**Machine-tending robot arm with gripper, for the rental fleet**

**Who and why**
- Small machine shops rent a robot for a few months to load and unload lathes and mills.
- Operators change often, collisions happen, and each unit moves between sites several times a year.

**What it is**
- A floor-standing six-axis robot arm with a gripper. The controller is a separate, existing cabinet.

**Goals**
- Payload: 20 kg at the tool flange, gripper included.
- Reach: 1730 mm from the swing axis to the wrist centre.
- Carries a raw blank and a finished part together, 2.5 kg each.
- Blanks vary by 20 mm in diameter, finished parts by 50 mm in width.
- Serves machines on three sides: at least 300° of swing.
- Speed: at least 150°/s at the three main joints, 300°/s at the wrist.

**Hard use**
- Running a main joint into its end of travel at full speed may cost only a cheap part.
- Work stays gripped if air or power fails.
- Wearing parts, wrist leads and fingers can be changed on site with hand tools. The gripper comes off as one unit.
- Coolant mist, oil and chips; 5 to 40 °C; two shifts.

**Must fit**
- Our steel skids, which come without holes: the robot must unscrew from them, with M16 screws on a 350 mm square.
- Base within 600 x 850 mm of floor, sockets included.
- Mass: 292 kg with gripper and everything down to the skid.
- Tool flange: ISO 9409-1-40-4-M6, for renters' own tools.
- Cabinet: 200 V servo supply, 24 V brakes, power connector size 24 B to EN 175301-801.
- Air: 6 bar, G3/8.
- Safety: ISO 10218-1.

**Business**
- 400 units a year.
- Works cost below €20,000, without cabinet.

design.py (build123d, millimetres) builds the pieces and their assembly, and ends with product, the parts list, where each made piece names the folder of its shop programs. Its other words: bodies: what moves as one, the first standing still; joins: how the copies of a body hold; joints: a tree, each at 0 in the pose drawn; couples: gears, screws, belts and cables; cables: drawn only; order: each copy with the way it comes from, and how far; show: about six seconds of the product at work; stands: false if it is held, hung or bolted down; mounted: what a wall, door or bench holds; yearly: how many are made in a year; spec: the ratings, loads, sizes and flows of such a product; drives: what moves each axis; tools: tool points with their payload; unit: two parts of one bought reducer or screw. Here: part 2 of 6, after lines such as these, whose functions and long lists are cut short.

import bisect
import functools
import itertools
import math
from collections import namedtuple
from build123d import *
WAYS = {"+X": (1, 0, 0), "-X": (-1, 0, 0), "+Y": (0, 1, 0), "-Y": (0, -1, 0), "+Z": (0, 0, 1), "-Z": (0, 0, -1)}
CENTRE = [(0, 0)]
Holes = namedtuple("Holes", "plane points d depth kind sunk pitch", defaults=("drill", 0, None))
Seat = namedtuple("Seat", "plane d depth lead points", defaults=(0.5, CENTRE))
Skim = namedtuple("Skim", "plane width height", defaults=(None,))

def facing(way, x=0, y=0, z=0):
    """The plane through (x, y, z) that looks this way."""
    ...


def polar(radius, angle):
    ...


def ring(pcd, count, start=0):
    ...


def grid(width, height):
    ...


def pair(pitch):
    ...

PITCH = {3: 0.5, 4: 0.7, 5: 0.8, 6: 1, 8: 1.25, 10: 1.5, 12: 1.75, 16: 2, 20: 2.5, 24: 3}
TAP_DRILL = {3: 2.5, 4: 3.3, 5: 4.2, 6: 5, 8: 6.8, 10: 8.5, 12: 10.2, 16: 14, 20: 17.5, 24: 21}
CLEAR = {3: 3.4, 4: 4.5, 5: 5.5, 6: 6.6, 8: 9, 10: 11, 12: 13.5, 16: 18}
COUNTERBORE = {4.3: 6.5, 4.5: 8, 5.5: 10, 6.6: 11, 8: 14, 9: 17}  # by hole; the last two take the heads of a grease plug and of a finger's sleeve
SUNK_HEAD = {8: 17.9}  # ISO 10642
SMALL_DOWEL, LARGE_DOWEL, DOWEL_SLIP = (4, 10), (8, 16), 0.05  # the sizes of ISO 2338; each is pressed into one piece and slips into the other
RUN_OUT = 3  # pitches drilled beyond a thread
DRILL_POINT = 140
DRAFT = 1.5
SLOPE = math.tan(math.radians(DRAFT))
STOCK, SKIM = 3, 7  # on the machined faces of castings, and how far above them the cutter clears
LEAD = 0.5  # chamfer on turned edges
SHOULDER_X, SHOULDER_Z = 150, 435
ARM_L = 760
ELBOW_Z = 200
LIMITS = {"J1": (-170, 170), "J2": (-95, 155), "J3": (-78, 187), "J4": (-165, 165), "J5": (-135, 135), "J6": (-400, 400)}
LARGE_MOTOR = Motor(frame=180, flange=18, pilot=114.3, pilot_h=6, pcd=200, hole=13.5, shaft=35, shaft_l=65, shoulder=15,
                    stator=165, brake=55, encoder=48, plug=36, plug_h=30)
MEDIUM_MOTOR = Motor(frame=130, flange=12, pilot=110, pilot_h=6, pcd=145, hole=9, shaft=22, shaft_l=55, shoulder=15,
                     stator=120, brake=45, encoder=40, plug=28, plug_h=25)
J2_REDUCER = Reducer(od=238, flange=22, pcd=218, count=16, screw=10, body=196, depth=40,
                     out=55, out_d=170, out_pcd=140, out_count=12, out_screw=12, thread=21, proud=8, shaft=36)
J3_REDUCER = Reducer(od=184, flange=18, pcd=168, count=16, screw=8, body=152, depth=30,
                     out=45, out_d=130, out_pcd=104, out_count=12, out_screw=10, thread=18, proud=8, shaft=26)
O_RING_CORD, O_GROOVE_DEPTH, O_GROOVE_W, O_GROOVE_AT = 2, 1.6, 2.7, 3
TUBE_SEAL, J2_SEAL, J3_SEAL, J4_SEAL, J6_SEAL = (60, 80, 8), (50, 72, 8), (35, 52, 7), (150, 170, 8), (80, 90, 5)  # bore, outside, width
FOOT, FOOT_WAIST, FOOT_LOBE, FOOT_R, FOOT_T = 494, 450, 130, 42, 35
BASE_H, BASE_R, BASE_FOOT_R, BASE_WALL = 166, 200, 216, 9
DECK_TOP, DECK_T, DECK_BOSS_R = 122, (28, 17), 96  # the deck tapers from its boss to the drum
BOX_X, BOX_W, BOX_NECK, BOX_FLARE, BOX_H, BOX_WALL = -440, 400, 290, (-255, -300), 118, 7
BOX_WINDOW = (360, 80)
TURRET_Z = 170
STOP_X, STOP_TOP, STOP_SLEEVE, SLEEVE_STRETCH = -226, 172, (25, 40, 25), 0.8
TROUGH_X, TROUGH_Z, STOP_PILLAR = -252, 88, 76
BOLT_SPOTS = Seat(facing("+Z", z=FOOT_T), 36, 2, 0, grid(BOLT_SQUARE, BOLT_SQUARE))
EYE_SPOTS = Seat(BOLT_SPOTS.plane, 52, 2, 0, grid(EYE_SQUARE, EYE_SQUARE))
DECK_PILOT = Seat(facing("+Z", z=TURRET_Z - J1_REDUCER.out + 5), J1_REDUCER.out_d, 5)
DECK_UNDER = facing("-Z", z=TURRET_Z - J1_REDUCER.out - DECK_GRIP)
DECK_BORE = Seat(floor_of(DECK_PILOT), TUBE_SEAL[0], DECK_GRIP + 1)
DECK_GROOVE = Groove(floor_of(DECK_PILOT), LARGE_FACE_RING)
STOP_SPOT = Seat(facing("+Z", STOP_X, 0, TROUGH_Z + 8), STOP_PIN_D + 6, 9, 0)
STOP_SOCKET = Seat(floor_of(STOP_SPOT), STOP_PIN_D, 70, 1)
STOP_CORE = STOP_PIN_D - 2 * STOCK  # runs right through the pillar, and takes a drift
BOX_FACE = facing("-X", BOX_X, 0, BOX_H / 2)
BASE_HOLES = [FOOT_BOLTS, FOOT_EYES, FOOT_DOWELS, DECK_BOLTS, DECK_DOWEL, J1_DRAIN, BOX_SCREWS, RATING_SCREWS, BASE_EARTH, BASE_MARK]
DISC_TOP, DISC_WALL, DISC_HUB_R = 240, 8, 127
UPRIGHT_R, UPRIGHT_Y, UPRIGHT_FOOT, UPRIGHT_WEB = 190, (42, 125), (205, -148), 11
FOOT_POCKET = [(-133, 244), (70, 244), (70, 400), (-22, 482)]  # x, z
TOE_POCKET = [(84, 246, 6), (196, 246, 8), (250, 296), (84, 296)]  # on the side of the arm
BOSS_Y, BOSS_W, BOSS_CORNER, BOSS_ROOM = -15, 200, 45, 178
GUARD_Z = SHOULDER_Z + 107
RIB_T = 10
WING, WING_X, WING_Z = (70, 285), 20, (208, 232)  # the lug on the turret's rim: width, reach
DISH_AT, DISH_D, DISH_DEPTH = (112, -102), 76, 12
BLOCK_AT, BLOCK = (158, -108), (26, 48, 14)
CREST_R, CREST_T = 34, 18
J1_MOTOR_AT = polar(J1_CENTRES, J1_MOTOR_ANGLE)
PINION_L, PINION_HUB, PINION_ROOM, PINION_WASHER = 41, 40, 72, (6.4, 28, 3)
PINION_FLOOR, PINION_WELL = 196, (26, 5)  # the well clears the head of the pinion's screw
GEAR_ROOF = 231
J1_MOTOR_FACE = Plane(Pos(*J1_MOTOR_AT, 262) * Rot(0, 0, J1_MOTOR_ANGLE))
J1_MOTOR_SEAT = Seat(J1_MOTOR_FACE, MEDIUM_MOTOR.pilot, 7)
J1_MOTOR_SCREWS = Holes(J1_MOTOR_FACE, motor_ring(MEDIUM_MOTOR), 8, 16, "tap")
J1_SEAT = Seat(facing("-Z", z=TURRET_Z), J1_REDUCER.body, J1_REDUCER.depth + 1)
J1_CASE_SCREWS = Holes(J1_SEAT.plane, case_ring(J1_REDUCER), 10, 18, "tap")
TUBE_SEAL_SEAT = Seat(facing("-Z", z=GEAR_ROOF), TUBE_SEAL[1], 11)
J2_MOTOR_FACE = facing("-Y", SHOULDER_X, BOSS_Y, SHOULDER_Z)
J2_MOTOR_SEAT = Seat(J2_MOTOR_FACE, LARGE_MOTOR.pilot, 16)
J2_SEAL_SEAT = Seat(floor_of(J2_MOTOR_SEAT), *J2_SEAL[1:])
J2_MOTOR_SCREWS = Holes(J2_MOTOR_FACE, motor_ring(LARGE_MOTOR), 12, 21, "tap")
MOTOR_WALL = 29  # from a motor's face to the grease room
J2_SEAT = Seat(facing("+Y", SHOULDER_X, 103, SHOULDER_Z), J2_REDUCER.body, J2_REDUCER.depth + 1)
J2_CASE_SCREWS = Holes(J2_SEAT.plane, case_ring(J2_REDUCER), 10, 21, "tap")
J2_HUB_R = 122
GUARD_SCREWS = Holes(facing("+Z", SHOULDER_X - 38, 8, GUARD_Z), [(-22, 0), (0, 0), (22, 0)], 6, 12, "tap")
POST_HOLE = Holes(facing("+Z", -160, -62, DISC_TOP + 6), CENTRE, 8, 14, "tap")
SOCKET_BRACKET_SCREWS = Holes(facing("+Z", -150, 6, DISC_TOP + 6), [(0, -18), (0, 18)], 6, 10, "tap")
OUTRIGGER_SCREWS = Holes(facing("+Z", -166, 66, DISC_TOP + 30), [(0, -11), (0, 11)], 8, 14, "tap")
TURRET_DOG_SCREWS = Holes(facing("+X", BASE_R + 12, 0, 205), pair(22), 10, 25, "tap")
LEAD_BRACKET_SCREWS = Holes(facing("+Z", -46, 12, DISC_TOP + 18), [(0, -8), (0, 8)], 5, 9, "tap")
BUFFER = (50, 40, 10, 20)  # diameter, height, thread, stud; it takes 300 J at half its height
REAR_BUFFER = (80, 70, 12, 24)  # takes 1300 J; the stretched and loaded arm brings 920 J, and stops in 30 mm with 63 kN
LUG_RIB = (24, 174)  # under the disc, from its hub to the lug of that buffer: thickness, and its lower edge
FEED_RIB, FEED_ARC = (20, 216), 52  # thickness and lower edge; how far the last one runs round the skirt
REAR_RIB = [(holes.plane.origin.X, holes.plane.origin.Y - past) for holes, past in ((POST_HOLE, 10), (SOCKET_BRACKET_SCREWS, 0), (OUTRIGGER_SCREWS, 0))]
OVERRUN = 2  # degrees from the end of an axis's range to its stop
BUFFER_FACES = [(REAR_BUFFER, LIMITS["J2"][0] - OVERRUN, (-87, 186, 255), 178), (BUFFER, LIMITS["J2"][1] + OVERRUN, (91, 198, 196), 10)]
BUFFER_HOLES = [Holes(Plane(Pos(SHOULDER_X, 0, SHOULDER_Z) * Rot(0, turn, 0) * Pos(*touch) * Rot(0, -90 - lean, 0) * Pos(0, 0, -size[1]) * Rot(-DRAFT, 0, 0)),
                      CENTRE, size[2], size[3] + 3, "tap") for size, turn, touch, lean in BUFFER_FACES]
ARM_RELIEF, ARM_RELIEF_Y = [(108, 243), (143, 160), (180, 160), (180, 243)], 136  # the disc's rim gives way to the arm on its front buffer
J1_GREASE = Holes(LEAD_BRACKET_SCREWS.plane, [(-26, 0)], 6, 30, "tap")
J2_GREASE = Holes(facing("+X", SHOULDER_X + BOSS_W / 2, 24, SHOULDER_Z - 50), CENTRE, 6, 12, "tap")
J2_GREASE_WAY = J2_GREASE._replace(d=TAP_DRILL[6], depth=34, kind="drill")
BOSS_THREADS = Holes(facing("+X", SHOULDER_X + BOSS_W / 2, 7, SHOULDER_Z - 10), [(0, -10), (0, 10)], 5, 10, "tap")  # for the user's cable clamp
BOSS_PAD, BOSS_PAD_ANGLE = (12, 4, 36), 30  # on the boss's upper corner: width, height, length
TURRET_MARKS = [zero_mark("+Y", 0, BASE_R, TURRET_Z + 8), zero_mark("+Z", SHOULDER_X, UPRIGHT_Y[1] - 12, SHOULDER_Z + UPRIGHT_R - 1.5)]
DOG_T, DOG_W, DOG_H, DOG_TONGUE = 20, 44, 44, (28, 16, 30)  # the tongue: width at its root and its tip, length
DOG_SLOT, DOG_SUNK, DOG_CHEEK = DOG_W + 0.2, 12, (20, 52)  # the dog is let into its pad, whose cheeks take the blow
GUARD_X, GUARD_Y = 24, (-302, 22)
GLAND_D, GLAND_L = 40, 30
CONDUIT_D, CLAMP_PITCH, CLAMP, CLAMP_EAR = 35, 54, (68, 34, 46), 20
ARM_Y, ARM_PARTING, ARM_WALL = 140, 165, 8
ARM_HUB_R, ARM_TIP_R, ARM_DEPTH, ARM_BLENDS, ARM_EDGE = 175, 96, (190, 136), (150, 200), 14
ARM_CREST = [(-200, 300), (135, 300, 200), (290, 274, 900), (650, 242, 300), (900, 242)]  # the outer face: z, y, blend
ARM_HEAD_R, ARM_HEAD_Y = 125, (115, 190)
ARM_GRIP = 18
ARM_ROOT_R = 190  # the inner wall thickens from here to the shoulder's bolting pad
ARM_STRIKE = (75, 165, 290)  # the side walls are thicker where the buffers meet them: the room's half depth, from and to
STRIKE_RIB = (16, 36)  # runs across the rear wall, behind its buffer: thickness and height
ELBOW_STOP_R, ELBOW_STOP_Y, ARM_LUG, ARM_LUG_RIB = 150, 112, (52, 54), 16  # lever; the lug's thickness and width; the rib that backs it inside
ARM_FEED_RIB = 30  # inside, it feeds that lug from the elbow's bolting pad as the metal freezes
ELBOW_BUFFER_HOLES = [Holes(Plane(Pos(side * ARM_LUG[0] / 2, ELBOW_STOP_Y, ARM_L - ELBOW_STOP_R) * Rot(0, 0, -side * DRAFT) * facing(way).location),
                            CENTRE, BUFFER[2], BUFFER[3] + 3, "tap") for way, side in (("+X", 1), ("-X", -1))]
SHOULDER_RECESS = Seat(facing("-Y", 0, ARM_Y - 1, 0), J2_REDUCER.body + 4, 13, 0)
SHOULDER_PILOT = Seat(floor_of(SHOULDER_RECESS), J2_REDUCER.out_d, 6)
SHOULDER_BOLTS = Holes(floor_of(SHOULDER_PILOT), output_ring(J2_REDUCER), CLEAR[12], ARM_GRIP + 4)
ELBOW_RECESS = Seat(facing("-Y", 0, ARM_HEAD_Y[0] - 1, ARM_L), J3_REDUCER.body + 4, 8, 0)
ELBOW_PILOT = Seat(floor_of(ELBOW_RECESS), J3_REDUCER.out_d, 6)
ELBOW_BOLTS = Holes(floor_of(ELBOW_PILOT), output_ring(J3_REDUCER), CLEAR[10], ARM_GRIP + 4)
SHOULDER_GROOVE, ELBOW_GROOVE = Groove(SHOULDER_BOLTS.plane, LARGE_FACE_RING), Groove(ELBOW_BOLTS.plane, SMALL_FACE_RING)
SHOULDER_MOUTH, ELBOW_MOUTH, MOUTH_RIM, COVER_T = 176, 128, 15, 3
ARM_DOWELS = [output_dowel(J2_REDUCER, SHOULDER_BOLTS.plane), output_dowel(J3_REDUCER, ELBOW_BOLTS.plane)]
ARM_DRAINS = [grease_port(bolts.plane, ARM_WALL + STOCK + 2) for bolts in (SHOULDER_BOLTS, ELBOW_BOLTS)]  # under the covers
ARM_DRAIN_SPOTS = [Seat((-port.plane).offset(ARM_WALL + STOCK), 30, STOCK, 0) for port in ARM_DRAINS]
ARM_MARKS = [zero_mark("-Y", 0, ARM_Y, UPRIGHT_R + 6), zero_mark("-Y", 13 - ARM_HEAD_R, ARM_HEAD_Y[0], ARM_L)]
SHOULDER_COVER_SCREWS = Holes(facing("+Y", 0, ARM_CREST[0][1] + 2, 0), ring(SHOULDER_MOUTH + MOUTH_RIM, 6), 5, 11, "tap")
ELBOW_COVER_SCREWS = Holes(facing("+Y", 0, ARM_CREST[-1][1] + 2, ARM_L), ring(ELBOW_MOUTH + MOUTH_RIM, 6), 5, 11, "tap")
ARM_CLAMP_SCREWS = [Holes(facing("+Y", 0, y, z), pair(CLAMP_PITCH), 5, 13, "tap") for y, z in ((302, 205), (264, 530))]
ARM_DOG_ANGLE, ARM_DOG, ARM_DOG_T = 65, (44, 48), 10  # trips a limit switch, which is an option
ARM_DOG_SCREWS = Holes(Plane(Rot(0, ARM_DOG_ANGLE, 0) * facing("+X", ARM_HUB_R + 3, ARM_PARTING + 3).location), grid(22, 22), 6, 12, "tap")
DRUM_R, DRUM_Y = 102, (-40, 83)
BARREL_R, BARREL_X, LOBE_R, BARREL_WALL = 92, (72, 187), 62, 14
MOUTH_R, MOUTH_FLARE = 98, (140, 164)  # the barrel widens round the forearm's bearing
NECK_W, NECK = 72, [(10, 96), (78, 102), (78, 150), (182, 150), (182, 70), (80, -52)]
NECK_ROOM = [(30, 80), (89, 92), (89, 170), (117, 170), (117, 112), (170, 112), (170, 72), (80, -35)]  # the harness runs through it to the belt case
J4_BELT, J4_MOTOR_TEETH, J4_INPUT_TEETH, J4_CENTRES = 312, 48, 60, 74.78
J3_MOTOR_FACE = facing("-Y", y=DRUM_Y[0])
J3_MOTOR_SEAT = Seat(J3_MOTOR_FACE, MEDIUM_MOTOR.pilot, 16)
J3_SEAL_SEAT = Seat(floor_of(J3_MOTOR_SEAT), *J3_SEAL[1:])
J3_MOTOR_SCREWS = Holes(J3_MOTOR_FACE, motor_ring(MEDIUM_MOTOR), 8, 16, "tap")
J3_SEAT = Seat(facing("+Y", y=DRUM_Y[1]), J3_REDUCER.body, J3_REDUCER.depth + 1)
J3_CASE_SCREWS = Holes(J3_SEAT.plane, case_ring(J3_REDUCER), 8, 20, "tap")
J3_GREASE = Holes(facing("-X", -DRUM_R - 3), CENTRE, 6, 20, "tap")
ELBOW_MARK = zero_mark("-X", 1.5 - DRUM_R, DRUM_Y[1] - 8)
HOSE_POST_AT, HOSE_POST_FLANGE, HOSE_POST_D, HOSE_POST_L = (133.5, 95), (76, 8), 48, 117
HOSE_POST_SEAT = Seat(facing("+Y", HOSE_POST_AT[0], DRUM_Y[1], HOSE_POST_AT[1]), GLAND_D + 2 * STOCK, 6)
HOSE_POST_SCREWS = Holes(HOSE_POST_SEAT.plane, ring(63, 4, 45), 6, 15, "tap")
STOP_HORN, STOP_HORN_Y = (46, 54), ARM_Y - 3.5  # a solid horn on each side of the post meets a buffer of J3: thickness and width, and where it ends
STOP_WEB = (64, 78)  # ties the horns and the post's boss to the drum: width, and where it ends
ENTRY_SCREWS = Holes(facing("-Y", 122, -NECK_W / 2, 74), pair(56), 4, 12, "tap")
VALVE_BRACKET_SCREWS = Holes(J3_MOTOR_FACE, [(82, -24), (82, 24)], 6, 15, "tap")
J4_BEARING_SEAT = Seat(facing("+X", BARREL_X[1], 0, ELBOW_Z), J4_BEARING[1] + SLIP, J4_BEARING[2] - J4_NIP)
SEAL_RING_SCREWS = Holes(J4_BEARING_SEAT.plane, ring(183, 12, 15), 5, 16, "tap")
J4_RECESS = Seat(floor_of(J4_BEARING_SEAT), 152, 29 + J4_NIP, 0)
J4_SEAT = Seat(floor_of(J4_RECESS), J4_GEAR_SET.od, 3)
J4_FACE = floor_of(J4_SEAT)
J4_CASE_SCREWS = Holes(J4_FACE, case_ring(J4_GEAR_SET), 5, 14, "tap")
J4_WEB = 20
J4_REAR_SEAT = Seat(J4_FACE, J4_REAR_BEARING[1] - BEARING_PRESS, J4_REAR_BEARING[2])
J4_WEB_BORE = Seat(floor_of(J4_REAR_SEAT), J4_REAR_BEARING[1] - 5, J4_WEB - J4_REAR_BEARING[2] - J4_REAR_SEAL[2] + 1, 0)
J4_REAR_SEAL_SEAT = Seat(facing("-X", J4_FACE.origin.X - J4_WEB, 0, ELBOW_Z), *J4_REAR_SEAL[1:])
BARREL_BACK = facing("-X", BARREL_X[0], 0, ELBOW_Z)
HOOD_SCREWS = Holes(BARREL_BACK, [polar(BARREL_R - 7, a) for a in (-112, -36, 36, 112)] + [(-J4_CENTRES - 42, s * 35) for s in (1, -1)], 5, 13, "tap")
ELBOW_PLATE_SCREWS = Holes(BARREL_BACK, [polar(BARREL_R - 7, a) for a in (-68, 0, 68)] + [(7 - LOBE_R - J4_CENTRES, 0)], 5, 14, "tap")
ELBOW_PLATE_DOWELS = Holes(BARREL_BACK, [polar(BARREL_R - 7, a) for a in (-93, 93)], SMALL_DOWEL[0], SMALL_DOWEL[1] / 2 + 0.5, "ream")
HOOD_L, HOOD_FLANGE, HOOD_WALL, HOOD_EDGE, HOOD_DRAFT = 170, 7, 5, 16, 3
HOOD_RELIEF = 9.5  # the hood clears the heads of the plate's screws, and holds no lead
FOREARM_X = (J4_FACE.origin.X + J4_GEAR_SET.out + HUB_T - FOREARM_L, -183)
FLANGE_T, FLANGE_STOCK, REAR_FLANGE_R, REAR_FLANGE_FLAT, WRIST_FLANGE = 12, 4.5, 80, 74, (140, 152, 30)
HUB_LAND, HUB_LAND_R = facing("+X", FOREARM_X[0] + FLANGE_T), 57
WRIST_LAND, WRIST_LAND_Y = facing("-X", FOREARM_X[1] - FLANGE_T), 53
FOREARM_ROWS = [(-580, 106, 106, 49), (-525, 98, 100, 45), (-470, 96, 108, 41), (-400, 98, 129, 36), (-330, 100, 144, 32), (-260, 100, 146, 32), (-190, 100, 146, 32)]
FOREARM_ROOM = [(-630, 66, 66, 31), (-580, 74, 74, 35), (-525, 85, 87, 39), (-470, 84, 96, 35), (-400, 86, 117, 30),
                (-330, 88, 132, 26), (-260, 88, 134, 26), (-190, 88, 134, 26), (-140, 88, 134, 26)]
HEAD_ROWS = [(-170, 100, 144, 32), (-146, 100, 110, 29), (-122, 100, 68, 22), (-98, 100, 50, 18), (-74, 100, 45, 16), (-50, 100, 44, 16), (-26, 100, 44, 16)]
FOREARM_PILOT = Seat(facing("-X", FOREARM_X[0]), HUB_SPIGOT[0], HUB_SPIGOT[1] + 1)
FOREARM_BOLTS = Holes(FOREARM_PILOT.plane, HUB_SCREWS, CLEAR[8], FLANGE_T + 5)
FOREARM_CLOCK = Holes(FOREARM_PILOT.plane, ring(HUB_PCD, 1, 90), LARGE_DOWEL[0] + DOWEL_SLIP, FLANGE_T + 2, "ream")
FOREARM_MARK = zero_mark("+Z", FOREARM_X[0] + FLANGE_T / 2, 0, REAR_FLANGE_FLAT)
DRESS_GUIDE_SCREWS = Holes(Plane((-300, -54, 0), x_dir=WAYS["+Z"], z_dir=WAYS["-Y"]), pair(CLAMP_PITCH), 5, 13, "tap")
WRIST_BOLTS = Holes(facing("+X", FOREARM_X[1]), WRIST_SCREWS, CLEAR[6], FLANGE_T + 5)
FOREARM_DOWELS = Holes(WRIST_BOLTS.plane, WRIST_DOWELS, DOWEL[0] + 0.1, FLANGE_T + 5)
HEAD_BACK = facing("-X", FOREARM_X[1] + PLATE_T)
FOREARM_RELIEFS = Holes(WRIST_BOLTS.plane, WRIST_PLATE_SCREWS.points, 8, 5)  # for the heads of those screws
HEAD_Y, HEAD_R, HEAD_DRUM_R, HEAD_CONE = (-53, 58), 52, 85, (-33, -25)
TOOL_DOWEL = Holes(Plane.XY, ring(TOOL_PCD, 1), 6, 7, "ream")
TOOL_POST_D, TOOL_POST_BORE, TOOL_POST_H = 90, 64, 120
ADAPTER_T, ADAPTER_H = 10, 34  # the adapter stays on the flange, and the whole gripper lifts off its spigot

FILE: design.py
ADAPTER_CLOCK = Holes(facing("-Z"), TOOL_DOWEL.points, TOOL_DOWEL.d + DOWEL_SLIP, 7, "ream")
ADAPTER_DOWEL = Holes(Plane.XY.offset(ADAPTER_T), ring(77, 1, 45), SMALL_DOWEL[0], SMALL_DOWEL[1] / 2 + 0.5, "ream")
COUPLING_SCREW, COUPLING_Z = (8, 25), 22  # with the post on the adapter's shoulder, each countersink is in line with its thread and its head seats all round
COUPLING_THREADS, COUPLING_HOLES = ([Holes(Plane(Rot(0, 0, turn) * facing("+X", d / 2, 0, COUPLING_Z).location), CENTRE, *hole) for turn in range(0, 360, 90)]
                                    for d, hole in ((TOOL_POST_BORE, (8, 14, "tap")), (TOOL_POST_D, (CLEAR[8], 14, "sink"))))
TOOL_POST_SCREWS = Holes(facing("+Z", z=TOOL_POST_H), ring(77, 6), 6, 13, "tap")
TOOL_POST_DOWELS = ADAPTER_DOWEL._replace(plane=TOOL_POST_SCREWS.plane, points=ring(77, 2, 90))
TOOL_POST_CLOCK = ADAPTER_DOWEL._replace(plane=facing("-Z", z=ADAPTER_T), points=ring(77, 1, -45), d=SMALL_DOWEL[0] + DOWEL_SLIP)
TOOL_W, TOOL_PLATE_T, TOOL_BASE_L = 112, 10, 210
CHEEK_T, CHEEK_H = 6, 136
CHEEK_HOLES = [(0, 90, 24), (-48, 42, 24), (48, 42, 24), (0, 26, 28)]  # across, up, diameter
CENTRIC_PLATE, PARALLEL_PLATE = (138, 222), (96, 190)  # down the slope from the ridge: to the gripper's axis, and to the plate's end
BASE_EDGE_SCREWS, PLATE_EDGE_SCREWS = pair(150), [(45, 0), (145, 0)]
BASE_EDGE_DOWELS, PLATE_EDGE_DOWELS = pair(120), [(60, 0), (130, 0)]
GRIPPER_SCREWS, GRIPPER_PORTS = grid(50, 90), pair(30)
GRIPPER_THREADS = Holes(facing("-Z"), GRIPPER_SCREWS, 8, 13, "tap")
GRIPPER_SEAT = Seat(Plane.XY.offset(TOOL_PLATE_T), 50, TOOL_PLATE_T + 0.5)
CHUCK_D, CHUCK_H, CHUCK_DRUM, CHUCK_GUIDE_W, CHUCK_STROKE = 165, 76, 40, 58, 12
CHUCK_BLOCK, CHUCK_HOLE_Z = (36, 34, 30), 28  # the holding valve on its side; its sensor and purge ports
JAW, JAW_FOOT = (52, 24, 22), (34, 8)  # length, width, height; the T of its foot
CHUCK_JAW_AT, JAW_SCREWS, JAW_LUG = 52, pair(26), 10
JAW_THREADS = Holes(Plane.XY, JAW_SCREWS, 6, 14, "tap")
BLUE_FINGER, BLUE_FINGER_W = [(-24, 0, 2), (38, 0, 4), (50, 12, 4), (50, 80, 8), (3, 80, 3), (3, 16, 6.5), (-24, 16, 2)], 42
FINGER_GRIP, FINGER_EDGE = 8, 1.2  # under the heads of the sleeves; chamfer
SLEEVE_HEAD = (16, 1.6)  # steel sleeves carry the screws' preload past the plastic
FINGER_HOLE, FINGER_SEAT = 9, Holes(facing("-Z"), CENTRE, 10, 6, "ream")  # the jaw's centring sleeve carries the gripping force
GRIP_PAD, GRIP_PAD_X, GRIP_PAD_Z, GRIP_PAD_GRIP = (38, 54, 29), 3, 53, 28
GRIP_PAD_SCREWS = Holes(Plane.XY, pair(25), 4, 14, "tap")
PAD_BOLTS = Holes(facing("+X", BLUE_FINGER[3][0], 0, GRIP_PAD_Z), GRIP_PAD_SCREWS.points, CLEAR[4], 47, sunk=BLUE_FINGER[3][0] - GRIP_PAD_X - GRIP_PAD_GRIP)
FINGER_BACK, FINGER_BACK_T = (BLUE_FINGER_W, 46), 8
FINGER_BACK_SCREWS = Holes(facing("+X", BLUE_FINGER[3][0], 0, 24), [(0, -2), (0, 14)], 4, 14, "tap")
SLIDE, SLIDE_JAW_AT, SLIDE_STROKE = (208, 80, 42), 79, 30
PINK_FINGER, PINK_FINGER_W = [(-24, 0, 2), (32, 0, 4), (52, 12, 3), (52, 64, 4), (0, 64, 2), (0, 54, 2), (4, 44, 6.5), (0, 34, 2), (0, 14, 6.5), (-24, 14, 2)], 40
GRIP_STUD = (8, 2, 8)  # nitrile, for friction on oily blanks: the head's diameter and height, the stem's length
STUD_HOLES = Holes(facing("-X", z=42.5), [(x, y) for x in (-12, 0, 12) for y in (-15.5, 15.5)], 5, GRIP_STUD[2] + 1)
SENSOR, SENSOR_PLUG, SENSOR_SCREWS = (24, 32, 24), 4, [(0, -10), (0, 10)]
CHUCK_SENSOR = Holes(Plane(Rot(0, 0, 120) * Pos(CHUCK_D / 2 - 9, 0, CHUCK_DRUM)), SENSOR_SCREWS, 4, 8, "tap")
SLIDE_SENSOR = Holes(Plane(Pos(10, 0, SLIDE[2]) * Rot(0, 0, 180)), SENSOR_SCREWS, 4, 8, "tap")
JAW_SENSOR = Holes(facing("+X", SLIDE[1] / 2, -72, SLIDE[2] / 2), SENSOR_SCREWS, 4, 8, "tap")
TOOL_BOX_Y = -76


# ---- Sketches and features that many pieces share
def outline(corners, plane=Plane.XY):
    """A polygon; a corner with a third number is rounded to that radius."""
    flat = [corner[:2] for corner in corners]
    clockwise = sum(a[0] * b[1] - a[1] * b[0] for a, b in zip(flat, flat[1:] + flat[:1])) < 0
    with BuildSketch(plane) as shape:
        Polygon(*(flat[::-1] if clockwise else flat), align=None)
        for x, y, *radius in corners:
            if radius:
                fillet(shape.vertices().sort_by_distance((x, y, 0))[0], radius[0])
    return shape.sketch


def rounded(width, height, radius, plane=Plane.XY):
    return outline([(x, y, radius) for x, y in grid(width, height)], plane)


def cross_section(x, width, height, radius):
    """A rounded section across x, whose sides have draft from the parting at z = 0."""
    side, top = width / 2 - SLOPE * height / 2, height / 2
    corners = [(width / 2, 0), (side, top, radius), (-side, top, radius), (-width / 2, 0), (-side, -top, radius), (side, -top, radius)]
    return outline(corners, facing("+X", x))


def egg(radius, far_radius, far, plane=Plane.XY):
    """Two circles, at x = 0 and x = far, joined by their tangents."""
    way = math.copysign(1, far)
    x, y = polar(1, way * math.degrees(math.acos((radius - far_radius) / far)))
    with BuildSketch(plane) as shape:
        with BuildLine():
            near = ThreePointArc((radius * x, radius * y), (-way * radius, 0), (radius * x, -radius * y))
            end = ThreePointArc((far + far_radius * x, -far_radius * y), (far + way * far_radius, 0), (far + far_radius * x, far_radius * y))
            Line(near @ 1, end @ 0)
            Line(end @ 1, near @ 0)
        make_face()
    return shape.sketch


def broken(profile, *corners):
    """The profile with a lead-in chamfer at each of these corners, given by their places in it."""
    points = []
    for k, corner in enumerate(profile):
        if k in corners:
            for other in (profile[k - 1], profile[(k + 1) % len(profile)]):
                step = LEAD / math.dist(corner[:2], other[:2])
                points.append((corner[0] + (other[0] - corner[0]) * step, corner[1] + (other[1] - corner[1]) * step))
        else:
            points.append(corner)
    return points


def spin(profile, plane=Plane.XY, mode=Mode.ADD):
    """Revolves a profile of (radius, height) about the plane's normal."""
    upright = Plane(plane.origin, x_dir=plane.x_dir, z_dir=-plane.y_dir)
    return revolve(outline(profile, upright), Axis(plane.origin, plane.z_dir), mode=mode)


def disc(plane, d, height, points=CENTRE, mode=Mode.ADD, taper=0):
    """Round bosses on a plane, or round cuts."""
    with BuildSketch(plane) as circles:
        with Locations(*points):
            Circle(d / 2)
    extrude(circles.sketch, height, taper=taper, mode=mode)


def pierce(d, points=CENTRE, plane=Plane.XY):
    """Holes right through."""
    with Locations(*[plane.location * Pos(x, y) for x, y in points]):
        Hole(d / 2)


def skim(*faces):
    """Takes the stock off cast faces, down to their planes."""
    areas = []
    for face in faces:
        with BuildSketch(face.plane, mode=Mode.PRIVATE) as area:
            if face.height:
                Rectangle(face.width, face.height)
            else:
                Circle(face.width / 2)
        areas.append(area.sketch.face())
    extrude(areas, SKIM, mode=Mode.SUBTRACT)


def cutters(profile, plane, points):
    with BuildPart() as cutter:
        spin(profile)
    return [cutter.part.moved(plane.location * Pos(x, y)) for x, y in points]


def seat_profile(seat):
    r = seat.d / 2
    return [(0, 0), (0, -seat.depth), (r, -seat.depth), *([(r, -seat.lead), (r + seat.lead, 0)] if seat.lead else [(r, 0)])]


def bore(*seats):
    add([cutter for seat in seats for cutter in cutters(seat_profile(seat), seat.plane, seat.points)], mode=Mode.SUBTRACT)


def ring_groove(*grooves):
    for plane, d in grooves:
        spin([(d / 2, 0), (d / 2, -O_GROOVE_DEPTH), (d / 2 + O_GROOVE_W, -O_GROOVE_DEPTH), (d / 2 + O_GROOVE_W, 0)], plane, Mode.SUBTRACT)


def pilot_drill(holes):
    """Diameter and full depth of the drill that opens these holes."""
    if holes.kind == "tap":
        return holes.d - holes.pitch if holes.pitch else TAP_DRILL[holes.d], holes.depth + RUN_OUT * (holes.pitch or PITCH[holes.d])
    return (holes.d - 0.2, holes.depth + 0.5) if holes.kind == "ream" else (holes.d, holes.depth)


def point_length(d):
    return d / 2 / math.tan(math.radians(DRILL_POINT / 2))


def hole_profile(holes):
    (d, depth), r = pilot_drill(holes), holes.d / 2
    profile = [(0, 0), (0, -depth - point_length(d)), (d / 2, -depth)]
    if holes.kind == "sink":
        mouth = SUNK_HEAD[COUPLING_SCREW[0]] / 2
        return [*profile, (r, r - mouth), (mouth, 0)]
    if holes.kind != "drill":
        profile += [(d / 2, -holes.depth), (r, -holes.depth)]
    if holes.sunk:
        profile += [(r, -holes.sunk), (COUNTERBORE[holes.d] / 2, -holes.sunk)]
    return [*profile, (profile[-1][0], 0)]


def drill(*patterns):
    add([cutter for holes in patterns for cutter in cutters(hole_profile(holes), holes.plane, holes.points)], mode=Mode.SUBTRACT)


def blend(part, radius):
    """Fillets the edges along which the last feature meets the body."""
    fillet(part.edges(Select.NEW), radius)


def four_times(corners):
    """These corners, repeated at each quarter turn."""
    return [(x * c - y * s, x * s + y * c, r) for c, s in ((1, 0), (0, 1), (-1, 0), (0, -1)) for x, y, r in corners]


def shifted(points, by):
    return [(x + by[0], y + by[1]) for x, y in points]


# ---- Castings: the skin with its machining stock, the room that the cores leave, and the machined piece
@functools.cache
def base_skin():
    half, waist, lobe = FOOT / 2, FOOT_WAIST / 2, FOOT / 2 - FOOT_LOBE
    side = [(half, -lobe, 25), (waist, 25 - lobe, 25), (waist, lobe - 25, 25), (half, lobe, 25), (half, half, FOOT_R)]
    floor, boss_top = Plane.XY.offset(-STOCK), DECK_PILOT.plane.origin.Z + STOCK
    with BuildPart() as skin:
        extrude(outline(box_plan(0, BOX_X - STOCK - 2.5), floor), BOX_H + STOCK, taper=DRAFT)  # connector box
        fillet(skin.edges().group_by(Axis.Z)[-1].filter_by(lambda edge: BOX_X < edge.center().X < -1), 8)
        trough(0)
        spin([(0, -STOCK), (BASE_FOOT_R, -STOCK), (BASE_R, BASE_H, 3), (0, BASE_H)])  # drum
        blend(skin, 8)
        add(foot_slab(four_times(side), floor))
        fillet([edge for edge in skin.edges(Select.NEW) if edge.bounding_box().min.Z > FOOT_T - 1 and edge.geom_type == GeomType.CIRCLE], 6)
        spin([(0, boss_top), (DECK_BOSS_R, boss_top), (DECK_BOSS_R + 2, DECK_TOP, 4), (BASE_R - BASE_WALL - 1, DECK_TOP, 6),
              (BASE_R - BASE_WALL + 1, BASE_H), (0, BASE_H)], mode=Mode.SUBTRACT)  # well for the reducer
    return skin.part


def trough(wall):
    """Lowers the roof of the connector box next to the drum; with a wall, the room under it."""
    back, floor = TROUGH_X - wall, TROUGH_Z - wall
    extrude(outline([(0, floor), (0, BASE_H), (back - 4, BASE_H), (back, floor, 5 + wall)], Plane.XZ), BOX_W, both=True, mode=Mode.SUBTRACT)


def foot_slab(corners, floor):
    with BuildPart() as slab:
        extrude(outline(corners, floor), FOOT_T + STOCK, taper=DRAFT)
        fillet(slab.edges().group_by(Axis.Z)[-1], 4)
    return slab.part


def box_plan(inset, end):
    side = [(0, BOX_NECK / 2 - inset), (BOX_FLARE[0] - inset / 2, BOX_NECK / 2 - inset, 20 + inset),
            (BOX_FLARE[1] - inset / 2, BOX_W / 2 - inset, 30 - inset), (end, BOX_W / 2 - inset)]
    return side + [(x, -y, *r) for x, y, *r in side[::-1]]


@functools.cache
def base_room():
    boss = DECK_UNDER.origin.Z - STOCK
    with BuildPart() as room:
        extrude(outline(box_plan(BOX_WALL, BOX_X + 16), Plane.XY.offset(BOX_WALL)), BOX_H - 2 * BOX_WALL, taper=DRAFT)
        trough(BOX_WALL)
        spin([(0, -STOCK), (BASE_FOOT_R - BASE_WALL, -STOCK), (BASE_R - 3, DECK_TOP - DECK_T[1], 10),
              (DECK_BOSS_R + 4, DECK_TOP - DECK_T[0], 8), (DECK_BOSS_R - 6, boss), (0, boss)])
        disc(facing("-Z", STOP_X, 0, BOX_H), STOP_PILLAR + 2, BOX_H + STOCK, mode=Mode.SUBTRACT, taper=DRAFT)  # pillar of the stop pin
        disc(Plane.XY, DECK_BORE.d - 2 * STOCK, DECK_PILOT.plane.origin.Z + STOCK)
        extrude(rounded(*BOX_WINDOW, 10, BOX_FACE), 20, both=True)
    return room.part


def make_base():
    with BuildPart() as base:
        add(base_skin())
        add(base_room(), mode=Mode.SUBTRACT)
        pierce(STOP_CORE, [(STOP_X, 0)])
        skim(Skim(facing("-Z"), 2 * FOOT, 2 * FOOT), Skim(BOX_FACE, FOOT),
             Skim(DECK_PILOT.plane, 2 * DECK_BOSS_R + 10), Skim(DECK_UNDER, 2 * DECK_BOSS_R + 10))
        bore(BOLT_SPOTS, EYE_SPOTS, DECK_PILOT, DECK_BORE, STOP_SPOT, STOP_SOCKET)
        ring_groove(DECK_GROOVE)
        drill(*BASE_HOLES)
    return base.part


def upright_outline(y):
    """The turret's upright from the side: the shoulder drum on a foot that spans the disc."""
    foot, radius = DISC_TOP - 7, UPRIGHT_R
    with BuildSketch(facing("+Y", SHOULDER_X, y, SHOULDER_Z)) as side:
        Circle(radius)
        feet = [(x - SHOULDER_X, SHOULDER_Z - foot) for x in UPRIGHT_FOOT]
        touch = [polar(radius, math.degrees(math.atan2(v, u) + way * math.acos(radius / math.hypot(u, v)))) for (u, v), way in zip(feet, (-1, 1))]
        Polygon((0, 0), touch[0], *feet, touch[1], align=None)
    return side.sketch


def turret_upright():
    inner, outer = UPRIGHT_Y
    axis, web = facing("+Y", SHOULDER_X, 0, SHOULDER_Z), inner + UPRIGHT_WEB
    hub, rim = J2_SEAT.plane.origin.Y + STOCK, UPRIGHT_R - 11
    with BuildPart() as upright:
        extrude(upright_outline(inner), outer - inner, taper=DRAFT)
        fillet([edge for edge in upright.edges().group_by(Axis.Y, tol_digits=1)[-1] if edge.center().Z > DISC_TOP], 4)
        spin([(0, hub), (J2_HUB_R, hub), (J2_HUB_R + 2, web, 6), (rim - 2, web, 6), (rim, outer + 1), (0, outer + 1)], axis, Mode.SUBTRACT)
        with BuildSketch(facing("-Y", y=inner)):  # pocket in the foot
            add(outline(FOOT_POCKET))
            with Locations((SHOULDER_X, SHOULDER_Z)):
                Circle(UPRIGHT_R, mode=Mode.SUBTRACT)
            fillet(vertices(), 7)
        extrude(amount=web - outer, mode=Mode.SUBTRACT)
        extrude(outline(TOE_POCKET, facing("-Y", y=outer + 1)), outer + 1 - web, taper=DRAFT, mode=Mode.SUBTRACT)
        disc(facing("+Y", SHOULDER_X - 80, inner, SHOULDER_Z + UPRIGHT_R - 16), 2 * CREST_R, CREST_T, taper=DRAFT)
    return upright.part


def buffer_lug(hole, size, root, foot_x=None, foot_z=None):
    """The lug under a buffer. It grows along the pull from y = root, and reaches back to foot_x or down to foot_z."""
    seat, side, width = hole.plane, hole.plane.origin.Y, size[0] + 2
    edge = [seat.from_local_coords((x, root - side)) for x, y in pair(width + 2 * SLOPE * (side - root))]
    corners = [(end.X, end.Z) for end in edge] + [(foot_x or end.X, foot_z or end.Z) for end in edge[::-1]]
    extrude(outline([(x, -z) for x, z in corners], facing("+Y", y=root)), side + width / 2 - root, taper=DRAFT)

@functools.cache
def turret_skin():
    web, top = facing("-Y", SHOULDER_X, UPRIGHT_Y[0], SHOULDER_Z), Plane.XY.offset(DISC_TOP - 6)
    half, roof, foot = BOSS_W / 2, GUARD_Z + STOCK - SHOULDER_Z, DISC_TOP - 7 - SHOULDER_Z
    with BuildPart() as skin:
        spin([(0, TURRET_Z - STOCK), (BASE_R, TURRET_Z - STOCK), (BASE_R, DISC_TOP - 4, 8), (DISC_HUB_R - 7, DISC_TOP), (0, DISC_TOP)])
        extrude(outline(ARM_RELIEF, facing("-Y", y=BASE_R)), BASE_R - ARM_RELIEF_Y, taper=DRAFT, mode=Mode.SUBTRACT)
        add(turret_upright())
        extrude(outline([(x, roof if y > 0 else y, BOSS_CORNER) for x, y in grid(BOSS_W, BOSS_W)], web), UPRIGHT_Y[0] - BOSS_Y + STOCK)  # motor boss
        for head, heel in ((half - 12, 40), (RIB_T + 20 - half, RIB_T + 40 - half)):  # ribs under it
            extrude(outline([(head, 30 - half), (head - RIB_T, 30 - half), (heel - RIB_T, foot), (heel, foot)], web), UPRIGHT_Y[0] - BOSS_Y - 4)
        extrude(rounded(MEDIUM_MOTOR.frame + 2, MEDIUM_MOTOR.frame + 2, 14, J1_MOTOR_FACE.offset(STOCK)), -32)  # pad of the J1 motor
        disc(top, TUBE_SEAL[1] + 18, 18)
        disc(top, 26, 12 + STOCK, [tuple(POST_HOLE.plane.origin)[:2]])
        extrude(rounded(24, 56, 8, SOCKET_BRACKET_SCREWS.plane.offset(STOCK)), -15)
        extrude(rounded(24, 42, 8, OUTRIGGER_SCREWS.plane.offset(STOCK)), -41)
        extrude(rounded(48, 36, 8, Plane(LEAD_BRACKET_SCREWS.plane.location * Pos(-12, 0, STOCK))), -27)  # pad of the lead bracket and the grease nipple
        buffer_lug(BUFFER_HOLES[0], REAR_BUFFER, UPRIGHT_Y[1] - 5, foot_z=DISC_TOP - 36)
        buffer_lug(BUFFER_HOLES[1], BUFFER, BASE_R - 50, foot_x=50)
        extrude(rounded(*BLOCK[:2], 6, Plane(Pos(*BLOCK_AT, DISC_TOP - 12) * Rot(0, 0, -34))), BLOCK[2] + 6)
        extrude(rounded(WING[0], WING_Z[1] - WING_Z[0], 6, facing("-Y", WING_X, 20 - BASE_R, sum(WING_Z) / 2)), WING[1] - BASE_R + 20, taper=DRAFT)
        blend(skin, 8)
        add(side_pad(TURRET_DOG_SCREWS.plane.offset(DOG_SUNK - STOCK), DOG_W + 2 * DOG_CHEEK[0], DOG_CHEEK[1], 30))
        corner = web.location * Pos(half - BOSS_CORNER, roof - BOSS_CORNER) * Rot(0, 0, BOSS_PAD_ANGLE) * Pos(BOSS_CORNER, 0)
        extrude(rounded(2 * BOSS_PAD[1], BOSS_PAD[0], 2, Plane(corner)), BOSS_PAD[2])
        spin([(0, -DISH_DEPTH), (DISH_D / 2 - 6, -DISH_DEPTH, 6), (DISH_D / 2, 1), (0, 1)], facing("+Z", *DISH_AT, DISC_TOP), Mode.SUBTRACT)
    return skin.part


def side_pad(plane, width, height, depth, parting=0):
    """A pad with stock on a face that stands along the pull, which is the plane's x; it has draft both ways."""
    across = Plane(plane.origin + plane.x_dir * parting + plane.z_dir * (STOCK - depth) / 2, x_dir=plane.y_dir, z_dir=plane.x_dir)
    with BuildPart() as pad:
        for way in (1, -1):
            extrude(rounded(height, depth + STOCK, 2, across if way > 0 else -across), width / 2 - way * parting, taper=DRAFT)
    return pad.part


def grease_room(face, seal, room, reducer, reach):
    """The cored passage from a motor's face to its reducer's seat, which lies reach behind it."""
    mouth, neck, seat = face / 2 - STOCK, seal[0] / 2 + 4, reducer.body / 2 - STOCK
    return [(0, STOCK), (mouth, STOCK), (mouth, -13), (neck, -13), (neck, -MOTOR_WALL), (room / 2, -MOTOR_WALL, 6),
            (room / 2, reducer.depth + 4 - reach), (seat, reducer.depth + 4 - reach), (seat, -reach - STOCK), (0, -reach - STOCK)]


@functools.cache
def turret_rooms():
    under, lug = TURRET_Z - STOCK, BUFFER_HOLES[0].plane.origin
    with BuildPart() as below:
        spin([(DISC_HUB_R, under), (BASE_R - DISC_WALL, under), (BASE_R - DISC_WALL, DISC_TOP - 12, 6), (DISC_HUB_R, DISC_TOP - 9, 6)])
        disc(Plane.XY.offset(PINION_FLOOR - PINION_WELL[1] - DISC_WALL), PINION_ROOM + 2 * DISC_WALL, 70, [J1_MOTOR_AT], Mode.SUBTRACT)
        disc(Plane.XY.offset(DISC_TOP - DISH_DEPTH - DISC_WALL), DISH_D + 14, 30, [DISH_AT], Mode.SUBTRACT)
        toward_lug = Rot(0, 0, math.degrees(math.atan2(lug.Y, lug.X)))
        extrude(outline(grid(BASE_R, LUG_RIB[0]), Plane(toward_lug * Pos(BASE_R, 0, LUG_RIB[1]))), DISC_TOP - LUG_RIB[1], mode=Mode.SUBTRACT)
        along_pads = [(x + way * FEED_RIB[0] / 2, y, 8) for way in (1, -1) for x, y in REAR_RIB[::way]]
        for rib in (along_pads, shifted(grid(FEED_RIB[0], BASE_R), (WING_X, -BASE_R))):
            extrude(outline(rib, Plane.XY.offset(FEED_RIB[1])), DISC_TOP - FEED_RIB[1], mode=Mode.SUBTRACT)
        inner = BASE_R - FEED_RIB[0]
        revolve(outline([(inner, FEED_RIB[1]), (BASE_R, FEED_RIB[1]), (BASE_R, DISC_TOP), (inner, DISC_TOP)], Plane.XZ), -Axis.Z, FEED_ARC, mode=Mode.SUBTRACT)
        extrude(outline(ARM_RELIEF, facing("-Y", -DISC_WALL, BASE_R)), BASE_R - ARM_RELIEF_Y + DISC_WALL, mode=Mode.SUBTRACT)
        spin([(0, under), (J1_SEAT.d / 2 - STOCK, under), (J1_SEAT.d / 2 - STOCK, GEAR_ROOF, 3), (TUBE_SEAL[0] / 2 + 3, GEAR_ROOF),
              (TUBE_SEAL[0] / 2 + 3, DISC_TOP + 12), (0, DISC_TOP + 12)])
        disc(J1_MOTOR_FACE.offset(STOCK), PINION_ROOM, PINION_FLOOR - J1_MOTOR_FACE.origin.Z - STOCK)
        disc(facing("-Z", *J1_MOTOR_AT, PINION_FLOOR), *PINION_WELL)
    with BuildPart() as shoulder:
        spin(grease_room(LARGE_MOTOR.pilot, J2_SEAL, BOSS_ROOM, J2_REDUCER, J2_SEAT.plane.origin.Y - BOSS_Y), J2_MOTOR_FACE)
    return [below.part, shoulder.part]


def make_turret():
    with BuildPart() as turret:
        add(turret_skin())
        add(turret_rooms(), mode=Mode.SUBTRACT)
        skim(Skim(J1_SEAT.plane, FOOT), Skim(J1_MOTOR_FACE, MEDIUM_MOTOR.frame + 6, MEDIUM_MOTOR.frame + 6), Skim(J2_MOTOR_FACE, BOSS_W + 30, BOSS_W + 30),
             Skim(J2_SEAT.plane, 2 * J2_HUB_R + 6), Skim(facing("+Z", SHOULDER_X, 0, GUARD_Z), BOSS_W, 2 * GUARD_Y[1] + 6), Skim(POST_HOLE.plane, 30),
             Skim(SOCKET_BRACKET_SCREWS.plane, 30, 60), Skim(OUTRIGGER_SCREWS.plane, 30, 50), Skim(J1_GREASE.plane, 76, 38))
        extrude(outline(grid(DOG_SLOT, 60), TURRET_DOG_SCREWS.plane), DOG_SUNK + 1, mode=Mode.SUBTRACT)
        bore(J1_SEAT, TUBE_SEAL_SEAT, J1_MOTOR_SEAT, J2_SEAT, J2_MOTOR_SEAT, J2_SEAL_SEAT)
        drill(J1_CASE_SCREWS, J1_MOTOR_SCREWS, J2_CASE_SCREWS, J2_MOTOR_SCREWS, GUARD_SCREWS, POST_HOLE, SOCKET_BRACKET_SCREWS, OUTRIGGER_SCREWS,
              LEAD_BRACKET_SCREWS, TURRET_DOG_SCREWS, *BUFFER_HOLES, J1_GREASE, J2_GREASE, BOSS_THREADS, *TURRET_MARKS)
        drill(J2_GREASE_WAY)
    return turret.part


def arm_outline(way, inset):
    """The lower arm from the side, on its parting: two hubs and a waisted beam."""
    along = -1 if way == "+Y" else 1
    with BuildSketch(facing(way, y=ARM_PARTING)) as side:
        Circle(ARM_HUB_R - inset)
        with Locations((0, along * ARM_L)):
            Circle(ARM_TIP_R - inset)
        root, tip = (depth / 2 - inset for depth in ARM_DEPTH)
        add(outline([(root, 0), (tip, along * ARM_L), (-tip, along * ARM_L), (-root, 0)]))
        fillet(side.vertices().filter_by(lambda v: 10 < along * v.Y < ARM_HUB_R), ARM_BLENDS[0] + inset)
        fillet(side.vertices().filter_by(lambda v: ARM_L - ARM_TIP_R < along * v.Y < ARM_L - 10), ARM_BLENDS[1] + inset)
    return side.sketch


def arm_body(inset):
    """The lower arm's outside, or with an inset the room in it."""
    head, (inner, outer), edge = ARM_HEAD_R - inset, ARM_HEAD_Y, ARM_EDGE - inset
    with BuildPart() as body:
        extrude(arm_outline("+Y", inset), ARM_HUB_R, taper=DRAFT)
        crest = [(y - inset, z, *radius) for z, y, *radius in ARM_CREST]
        extrude(outline([*crest, (ARM_L, crest[-1][1]), (ARM_L, crest[0][1])], Plane.YZ), ARM_L, both=True, mode=Mode.SUBTRACT)
        blend(body, edge)
        extrude(arm_outline("-Y", inset), ARM_PARTING - ARM_Y - inset, taper=DRAFT)
        fillet(body.faces().sort_by(Axis.Y)[0].edges(), 6)
        spin([(0, inner + inset), (head - 1.5, inner + inset, 6), (head, ARM_PARTING), (head - 0.8, outer - inset, 6), (0, outer - inset)], facing("+Y", z=ARM_L))
    return body.part


def arm_lug():
    """It runs up into the arm's head."""
    root, (thick, wide), run_in = ARM_Y + 2, ARM_LUG, 10
    rise, middle = root - ELBOW_STOP_Y, ARM_L - ELBOW_STOP_R + run_in / 2
    with BuildPart() as lug:
        extrude(outline(grid(thick + 2 * SLOPE * rise, wide + run_in + 2 * SLOPE * rise), facing("-Y", 0, root, middle)), rise + BUFFER[0] / 2 + 1, taper=DRAFT)
        fillet(lug.edges().group_by(Axis.Y)[0].filter_by(Axis.X), BUFFER[0] / 2)
    return lug.part


@functools.cache
def arm_skin():
    with BuildPart() as skin:
        add(arm_body(0))
        for screws, mouth in ((SHOULDER_COVER_SCREWS, SHOULDER_MOUTH), (ELBOW_COVER_SCREWS, ELBOW_MOUTH)):  # rims for the covers
            disc(screws.plane.offset(-5), mouth + 2 * MOUTH_RIM + 1, 5 + STOCK, taper=DRAFT)
        for screws in ARM_CLAMP_SCREWS:
            extrude(rounded(CLAMP[0] + 6, CLAMP[1] + 6, 8, screws.plane.offset(-20)), 20 + STOCK, taper=DRAFT)
        for recess, pilot in ((SHOULDER_RECESS, SHOULDER_PILOT), (ELBOW_RECESS, ELBOW_PILOT)):  # cast recesses for the reducers
            wide, narrow, step = recess.d / 2 - STOCK, pilot.d / 2 - STOCK, STOCK - recess.depth
            spin([(0, 0), (wide, 0), (wide - 1, step), (narrow, step), (narrow - 1, step - pilot.depth), (0, step - pilot.depth)], recess.plane, Mode.SUBTRACT)
        add(side_pad(ARM_DOG_SCREWS.plane, ARM_DOG[0] - 2, ARM_DOG[1], 9, ARM_PARTING - ARM_DOG_SCREWS.plane.origin.Y))
        add(arm_lug())
    return skin.part


@functools.cache
def arm_room():
    ends = ((SHOULDER_BOLTS, [(ARM_ROOT_R, 20), (ARM_ROOT_R, 11), (SHOULDER_RECESS.d / 2 + 4, -6, 12)], SHOULDER_COVER_SCREWS, SHOULDER_MOUTH),
            (ELBOW_BOLTS, [(ELBOW_RECESS.d / 2 + 22, 20), (ELBOW_RECESS.d / 2 + 4, -4)], ELBOW_COVER_SCREWS, ELBOW_MOUTH))
    half, start, end = ARM_STRIKE
    with BuildPart() as room:
        add(arm_body(ARM_WALL))
        for bolts, root, screws, mouth in ends:
            r, top = mouth / 2, -ARM_GRIP - STOCK
            spin([(0, 20), *root, (r + 2, top), (r - 36, top), (r - 46, -ARM_WALL - STOCK), (0, -ARM_WALL - STOCK)], bolts.plane, Mode.SUBTRACT)  # bolting pad
            spin([(0, 0), (r + 30, 0), (r + MOUTH_RIM, -18), (0, -18)], screws.plane, Mode.SUBTRACT)  # rim for the cover's threads
            disc(screws.plane.offset(STOCK), mouth, -25)
        extrude(rounded(*ARM_DOG, 6, ARM_DOG_SCREWS.plane), -19, mode=Mode.SUBTRACT)
        crown, middle = ARM_Y + ARM_WALL + ARM_LUG_RIB, ARM_L - ELBOW_STOP_R
        rib = [(ARM_Y, middle - 75), (crown, middle - ARM_LUG[1] / 2, 12), (crown, middle + ARM_LUG[1] / 2, 8), (ARM_Y, middle + ARM_LUG[1] / 2 + 4)]
        extrude(outline(rib, Plane.YZ), ARM_HEAD_R, both=True, mode=Mode.SUBTRACT)
        run = ELBOW_STOP_R - ELBOW_MOUTH / 2
        pad_top = facing("-Y", 0, ELBOW_BOLTS.plane.origin.Y + ARM_GRIP + STOCK, middle + run / 2)
        extrude(outline(grid(ARM_FEED_RIB, run), pad_top), ARM_Y, mode=Mode.SUBTRACT)
        for side in (1, -1):
            strike = [(side * (half + 30), start - 30), (side * half, start, 20), (side * (half - 4), end, 20), (side * (half + 30), end + 90)]
            extrude(outline(strike, Plane.XZ), -ARM_CREST[0][1], mode=Mode.SUBTRACT)
        extrude(rounded(2 * STRIKE_RIB[1], STRIKE_RIB[0], 6, facing("+Y", -half, 0, BUFFER_FACES[0][2][2])), ARM_CREST[0][1], mode=Mode.SUBTRACT)
    return room.part


def bolt_spot(bolts, mouth):
    """The face inside the arm on which a circle of screw heads bears."""
    origin = bolts.plane.origin
    return Seat(facing("+Y", 0, origin.Y + ARM_GRIP + STOCK + 1, origin.Z), mouth - 4, STOCK + 1, 0)


def make_lower_arm():
    with BuildPart() as arm:
        add(arm_skin())
        add(arm_room(), mode=Mode.SUBTRACT)
        skim(Skim(SHOULDER_COVER_SCREWS.plane, SHOULDER_MOUTH + 2 * MOUTH_RIM + 4), Skim(ELBOW_COVER_SCREWS.plane, ELBOW_MOUTH + 2 * MOUTH_RIM + 4),
             *(Skim(screws.plane, 80, 56) for screws in (*ARM_CLAMP_SCREWS, ARM_DOG_SCREWS)))
        bore(SHOULDER_RECESS, SHOULDER_PILOT, ELBOW_RECESS, ELBOW_PILOT, bolt_spot(SHOULDER_BOLTS, SHOULDER_MOUTH), bolt_spot(ELBOW_BOLTS, ELBOW_MOUTH), *ARM_DRAIN_SPOTS)
        ring_groove(SHOULDER_GROOVE, ELBOW_GROOVE)
        drill(SHOULDER_BOLTS, ELBOW_BOLTS, SHOULDER_COVER_SCREWS, ELBOW_COVER_SCREWS, *ARM_CLAMP_SCREWS, ARM_DOG_SCREWS, *ARM_DOWELS, *ARM_DRAINS, *ARM_MARKS)
        for holes in ELBOW_BUFFER_HOLES:
            drill(holes)
    return arm.part


def gable(plane, pull, reach=300):
    """Cuts away what lies beyond a face that stands along the pull, and leaves it with draft to both sides of the plane's origin."""
    across = Plane(plane.origin, x_dir=plane.z_dir, z_dir=plane.z_dir.cross(Vector(WAYS[pull])))
    corners = [(0, 0), (-SLOPE * reach, -reach), (20, -reach), (20, reach), (-SLOPE * reach, reach)]
    extrude(outline(corners, across), reach, both=True, mode=Mode.SUBTRACT)


def elbow_barrel():
    back, front = BARREL_BACK.offset(2 * STOCK), J4_BEARING_SEAT.plane.offset(STOCK + 2)
    with BuildPart() as barrel:
        extrude(egg(BARREL_R, LOBE_R, -J4_CENTRES, back), -(J4_FACE.origin.X - back.origin.X - 8))  # belt case
        gable(J4_FACE.offset(-8), "+Y")
        spin([(0, back.origin.X), (BARREL_R, back.origin.X), *zip((BARREL_R, MOUTH_R), MOUTH_FLARE), (MOUTH_R, front.origin.X), (0, front.origin.X)], facing("+X", z=ELBOW_Z))
        gable(back, "+Y")
        gable(front, "+Y")
    return barrel.part


def stop_horns():
    """Each stands where a buffer's face is, beyond one end of the range of J3."""
    size = [side + 2 * SLOPE * ELBOW_STOP_Y for side in STOP_HORN]
    with BuildPart() as horns:
        for side, limit in zip((1, -1), LIMITS["J3"]):
            middle = facing("+Y", side * (ARM_LUG[0] / 2 + BUFFER[1] + STOP_HORN[0] / 2), 0, -ELBOW_STOP_R)
            extrude(rounded(*size, 6, Plane(Rot(0, limit - side * OVERRUN, 0) * middle.location)), STOP_HORN_Y, taper=DRAFT)
        toward_post = Rot(0, -math.degrees(math.atan2(*HOSE_POST_AT[::-1])), 0)
        extrude(rounded(STOP_WEB[0], STOP_WEB[0], 6, Plane(toward_post * facing("+Y", DRUM_R + 16).location)), STOP_WEB[1], taper=DRAFT)
        disc(HOSE_POST_SEAT.plane.offset(STOCK), HOSE_POST_FLANGE[0] + 4, STOP_HORN_Y, mode=Mode.SUBTRACT, taper=-DRAFT)
    return horns.part


@functools.cache
def elbow_skin():
    motor, reducer = DRUM_Y[0] - STOCK, DRUM_Y[1] + STOCK
    with BuildPart() as skin:
        extrude(outline(NECK, Plane.XZ), NECK_W / 2, both=True, taper=DRAFT)
        fillet(skin.faces().filter_by(Axis.Y).edges(), 12)
        spin([(0, motor), (DRUM_R + SLOPE * motor, motor), (DRUM_R, 0), (DRUM_R - SLOPE * reducer, reducer), (0, reducer)], facing("+Y"))
        blend(skin, 8)
        add(elbow_barrel())
        add(side_pad(J3_GREASE.plane, 24, 24, 10))
        disc(HOSE_POST_SEAT.plane.offset(-DRUM_Y[1]), HOSE_POST_FLANGE[0] + 2 * SLOPE * reducer, reducer, taper=DRAFT)  # boss of the conduit post
        add(stop_horns())
    return skin.part


@functools.cache
def elbow_rooms():
    with BuildPart() as drum:
        spin(grease_room(MEDIUM_MOTOR.pilot, J3_SEAL, 2 * DRUM_R - 24, J3_REDUCER, DRUM_Y[1] - DRUM_Y[0]), J3_MOTOR_FACE)
    with BuildPart() as barrel:
        extrude(outline(NECK_ROOM, Plane.XZ), NECK_W / 2 - 10, both=True)  # hollow neck
        disc(facing("+Y", y=-NECK_W), 2 * DRUM_R, 2 * NECK_W, mode=Mode.SUBTRACT)
        extrude(egg(BARREL_R + 2, LOBE_R, -J4_CENTRES, BARREL_BACK.offset(-16)), 80, mode=Mode.SUBTRACT)
        case = egg(BARREL_R - BARREL_WALL, LOBE_R - BARREL_WALL, -J4_CENTRES, BARREL_BACK.offset(2 * STOCK))
        extrude(case, BARREL_X[0] - 2 * STOCK - J4_FACE.origin.X + J4_WEB)
        disc(J4_SEAT.plane, J4_WEB_BORE.d - 2 * STOCK, -2 * J4_WEB)
        disc(J4_SEAT.plane, J4_SEAT.d - 2 * STOCK, STOCK)
        disc(J4_SEAT.plane.offset(STOCK), J4_RECESS.d - 2 * STOCK, 60)
        disc(HOSE_POST_SEAT.plane.offset(STOCK), GLAND_D, -66)
        disc(ENTRY_SCREWS.plane, GLAND_D, -16)
    return [drum.part, barrel.part]


def make_elbow_housing():
    with BuildPart() as elbow:
        add(elbow_skin())
        add(elbow_rooms(), mode=Mode.SUBTRACT)
        skim(Skim(J3_SEAT.plane, 2 * DRUM_R + 2), Skim(J3_MOTOR_FACE, 2 * DRUM_R + 2), Skim(J4_BEARING_SEAT.plane, 2 * MOUTH_R + 2), Skim(J3_GREASE.plane, 60, 60),
             Skim(HOSE_POST_SEAT.plane, HOSE_POST_FLANGE[0] + 2))
        extrude(egg(BARREL_R + 1, LOBE_R + 1, -J4_CENTRES, BARREL_BACK), SKIM, mode=Mode.SUBTRACT)
        bore(J3_SEAT, J3_MOTOR_SEAT, J3_SEAL_SEAT, J4_BEARING_SEAT, J4_RECESS, J4_SEAT, J4_REAR_SEAT, J4_REAR_SEAL_SEAT, HOSE_POST_SEAT)
        bore(J4_WEB_BORE)
        drill(J3_CASE_SCREWS, J3_MOTOR_SCREWS, VALVE_BRACKET_SCREWS, J3_GREASE, J4_CASE_SCREWS, HOOD_SCREWS, ELBOW_PLATE_SCREWS, ELBOW_PLATE_DOWELS,
              SEAL_RING_SCREWS, HOSE_POST_SCREWS, ENTRY_SCREWS, ELBOW_MARK)
    return elbow.part


def hood_cup(inset, start):
    with BuildPart() as cup:
        wall = BARREL_WALL - 1 + inset + math.tan(math.radians(HOOD_DRAFT)) * start
        extrude(egg(BARREL_R - wall, LOBE_R - wall, -J4_CENTRES, Plane.XY.offset(start)), HOOD_L - inset - start, taper=HOOD_DRAFT)
        fillet(cup.faces().sort_by(Axis.Z)[-1].edges(), HOOD_EDGE - inset)
    return cup.part


@functools.cache
def hood_skin():
    with BuildPart() as skin:
        extrude(egg(BARREL_R, LOBE_R, -J4_CENTRES, Plane.XY.offset(-STOCK)), HOOD_FLANGE + STOCK, taper=DRAFT)
        add(hood_cup(0, 0))
    return skin.part


def make_elbow_hood():
    with BuildPart() as hood:
        add(hood_skin())
        add(hood_cup(HOOD_WALL, -STOCK), mode=Mode.SUBTRACT)
        skim(Skim(facing("-Z"), FOOT))
        pierce(CLEAR[5], HOOD_SCREWS.points)
        pierce(HOOD_RELIEF, ELBOW_PLATE_SCREWS.points)
    return hood.part


def cast_flange(shape, thickness):
    """A flange across x, with draft on both faces."""
    start = shape.face().center().X
    with BuildPart() as flange:
        extrude(shape, thickness)
        gable(facing("-X", start), "+Z")
        gable(facing("+X", start + thickness), "+Z")
    return flange.part


@functools.cache
def forearm_skin():
    back, front = FOREARM_X
    with BuildSketch(facing("+X", back - FLANGE_STOCK)) as rim:
        Circle(REAR_FLANGE_R)
        Rectangle(3 * REAR_FLANGE_R, 2 * REAR_FLANGE_FLAT, mode=Mode.INTERSECT)
    with BuildPart() as skin:
        loft([cross_section(*row) for row in FOREARM_ROWS])
        add([cast_flange(shape, FLANGE_T + 2 * FLANGE_STOCK) for shape in (rim.sketch, cross_section(front - FLANGE_T - FLANGE_STOCK, *WRIST_FLANGE))])
        add(side_pad(DRESS_GUIDE_SCREWS.plane, CLAMP[0] + 4, CLAMP[1] + 4, 8))
    return skin.part


@functools.cache
def forearm_room():
    with BuildPart() as room:
        loft([cross_section(*row) for row in FOREARM_ROOM])
    return room.part

def make_forearm():
    with BuildPart() as forearm:
        add(forearm_skin())
        add(forearm_room(), mode=Mode.SUBTRACT)
        skim(Skim(FOREARM_PILOT.plane, FOOT), Skim(WRIST_BOLTS.plane, FOOT), Skim(DRESS_GUIDE_SCREWS.plane, 80, 56))
        spin([(HUB_LAND_R, 0), (BARREL_R, 0), (BARREL_R, SKIM), (HUB_LAND_R, SKIM)], HUB_LAND, Mode.SUBTRACT)  # under the screw heads
        skim(*(Skim(facing("-X", WRIST_LAND.origin.X, side * (WRIST_LAND_Y + 15)), 30, FOOT) for side in (1, -1)))
        bore(FOREARM_PILOT)
        drill(FOREARM_BOLTS, FOREARM_CLOCK, WRIST_BOLTS, FOREARM_DOWELS, FOREARM_RELIEFS, DRESS_GUIDE_SCREWS, FOREARM_MARK)
    return forearm.part


def head_drum():
    left, right = HEAD_Y[0] - STOCK - 2, HEAD_Y[1] + STOCK + 1
    with BuildPart() as drum:
        spin([(0, left), (HEAD_DRUM_R, left), (HEAD_DRUM_R, HEAD_CONE[0], 10), (HEAD_R, HEAD_CONE[1], 6), (HEAD_R, right), (0, right)], facing("+Y"))
        gable(facing("-Y", y=left), "+Z")
        gable(facing("+Y", y=right), "+Z")
    return drum.part


@functools.cache
def head_skin():
    back = HEAD_BACK.origin.X
    with BuildPart() as skin:
        add(cast_flange(cross_section(back - FLANGE_STOCK, *WRIST_FLANGE), FLANGE_T + FLANGE_STOCK + 1))
        loft([cross_section(*row) for row in HEAD_ROWS])
        add(head_drum())
        blend(skin, 5)
    return skin.part
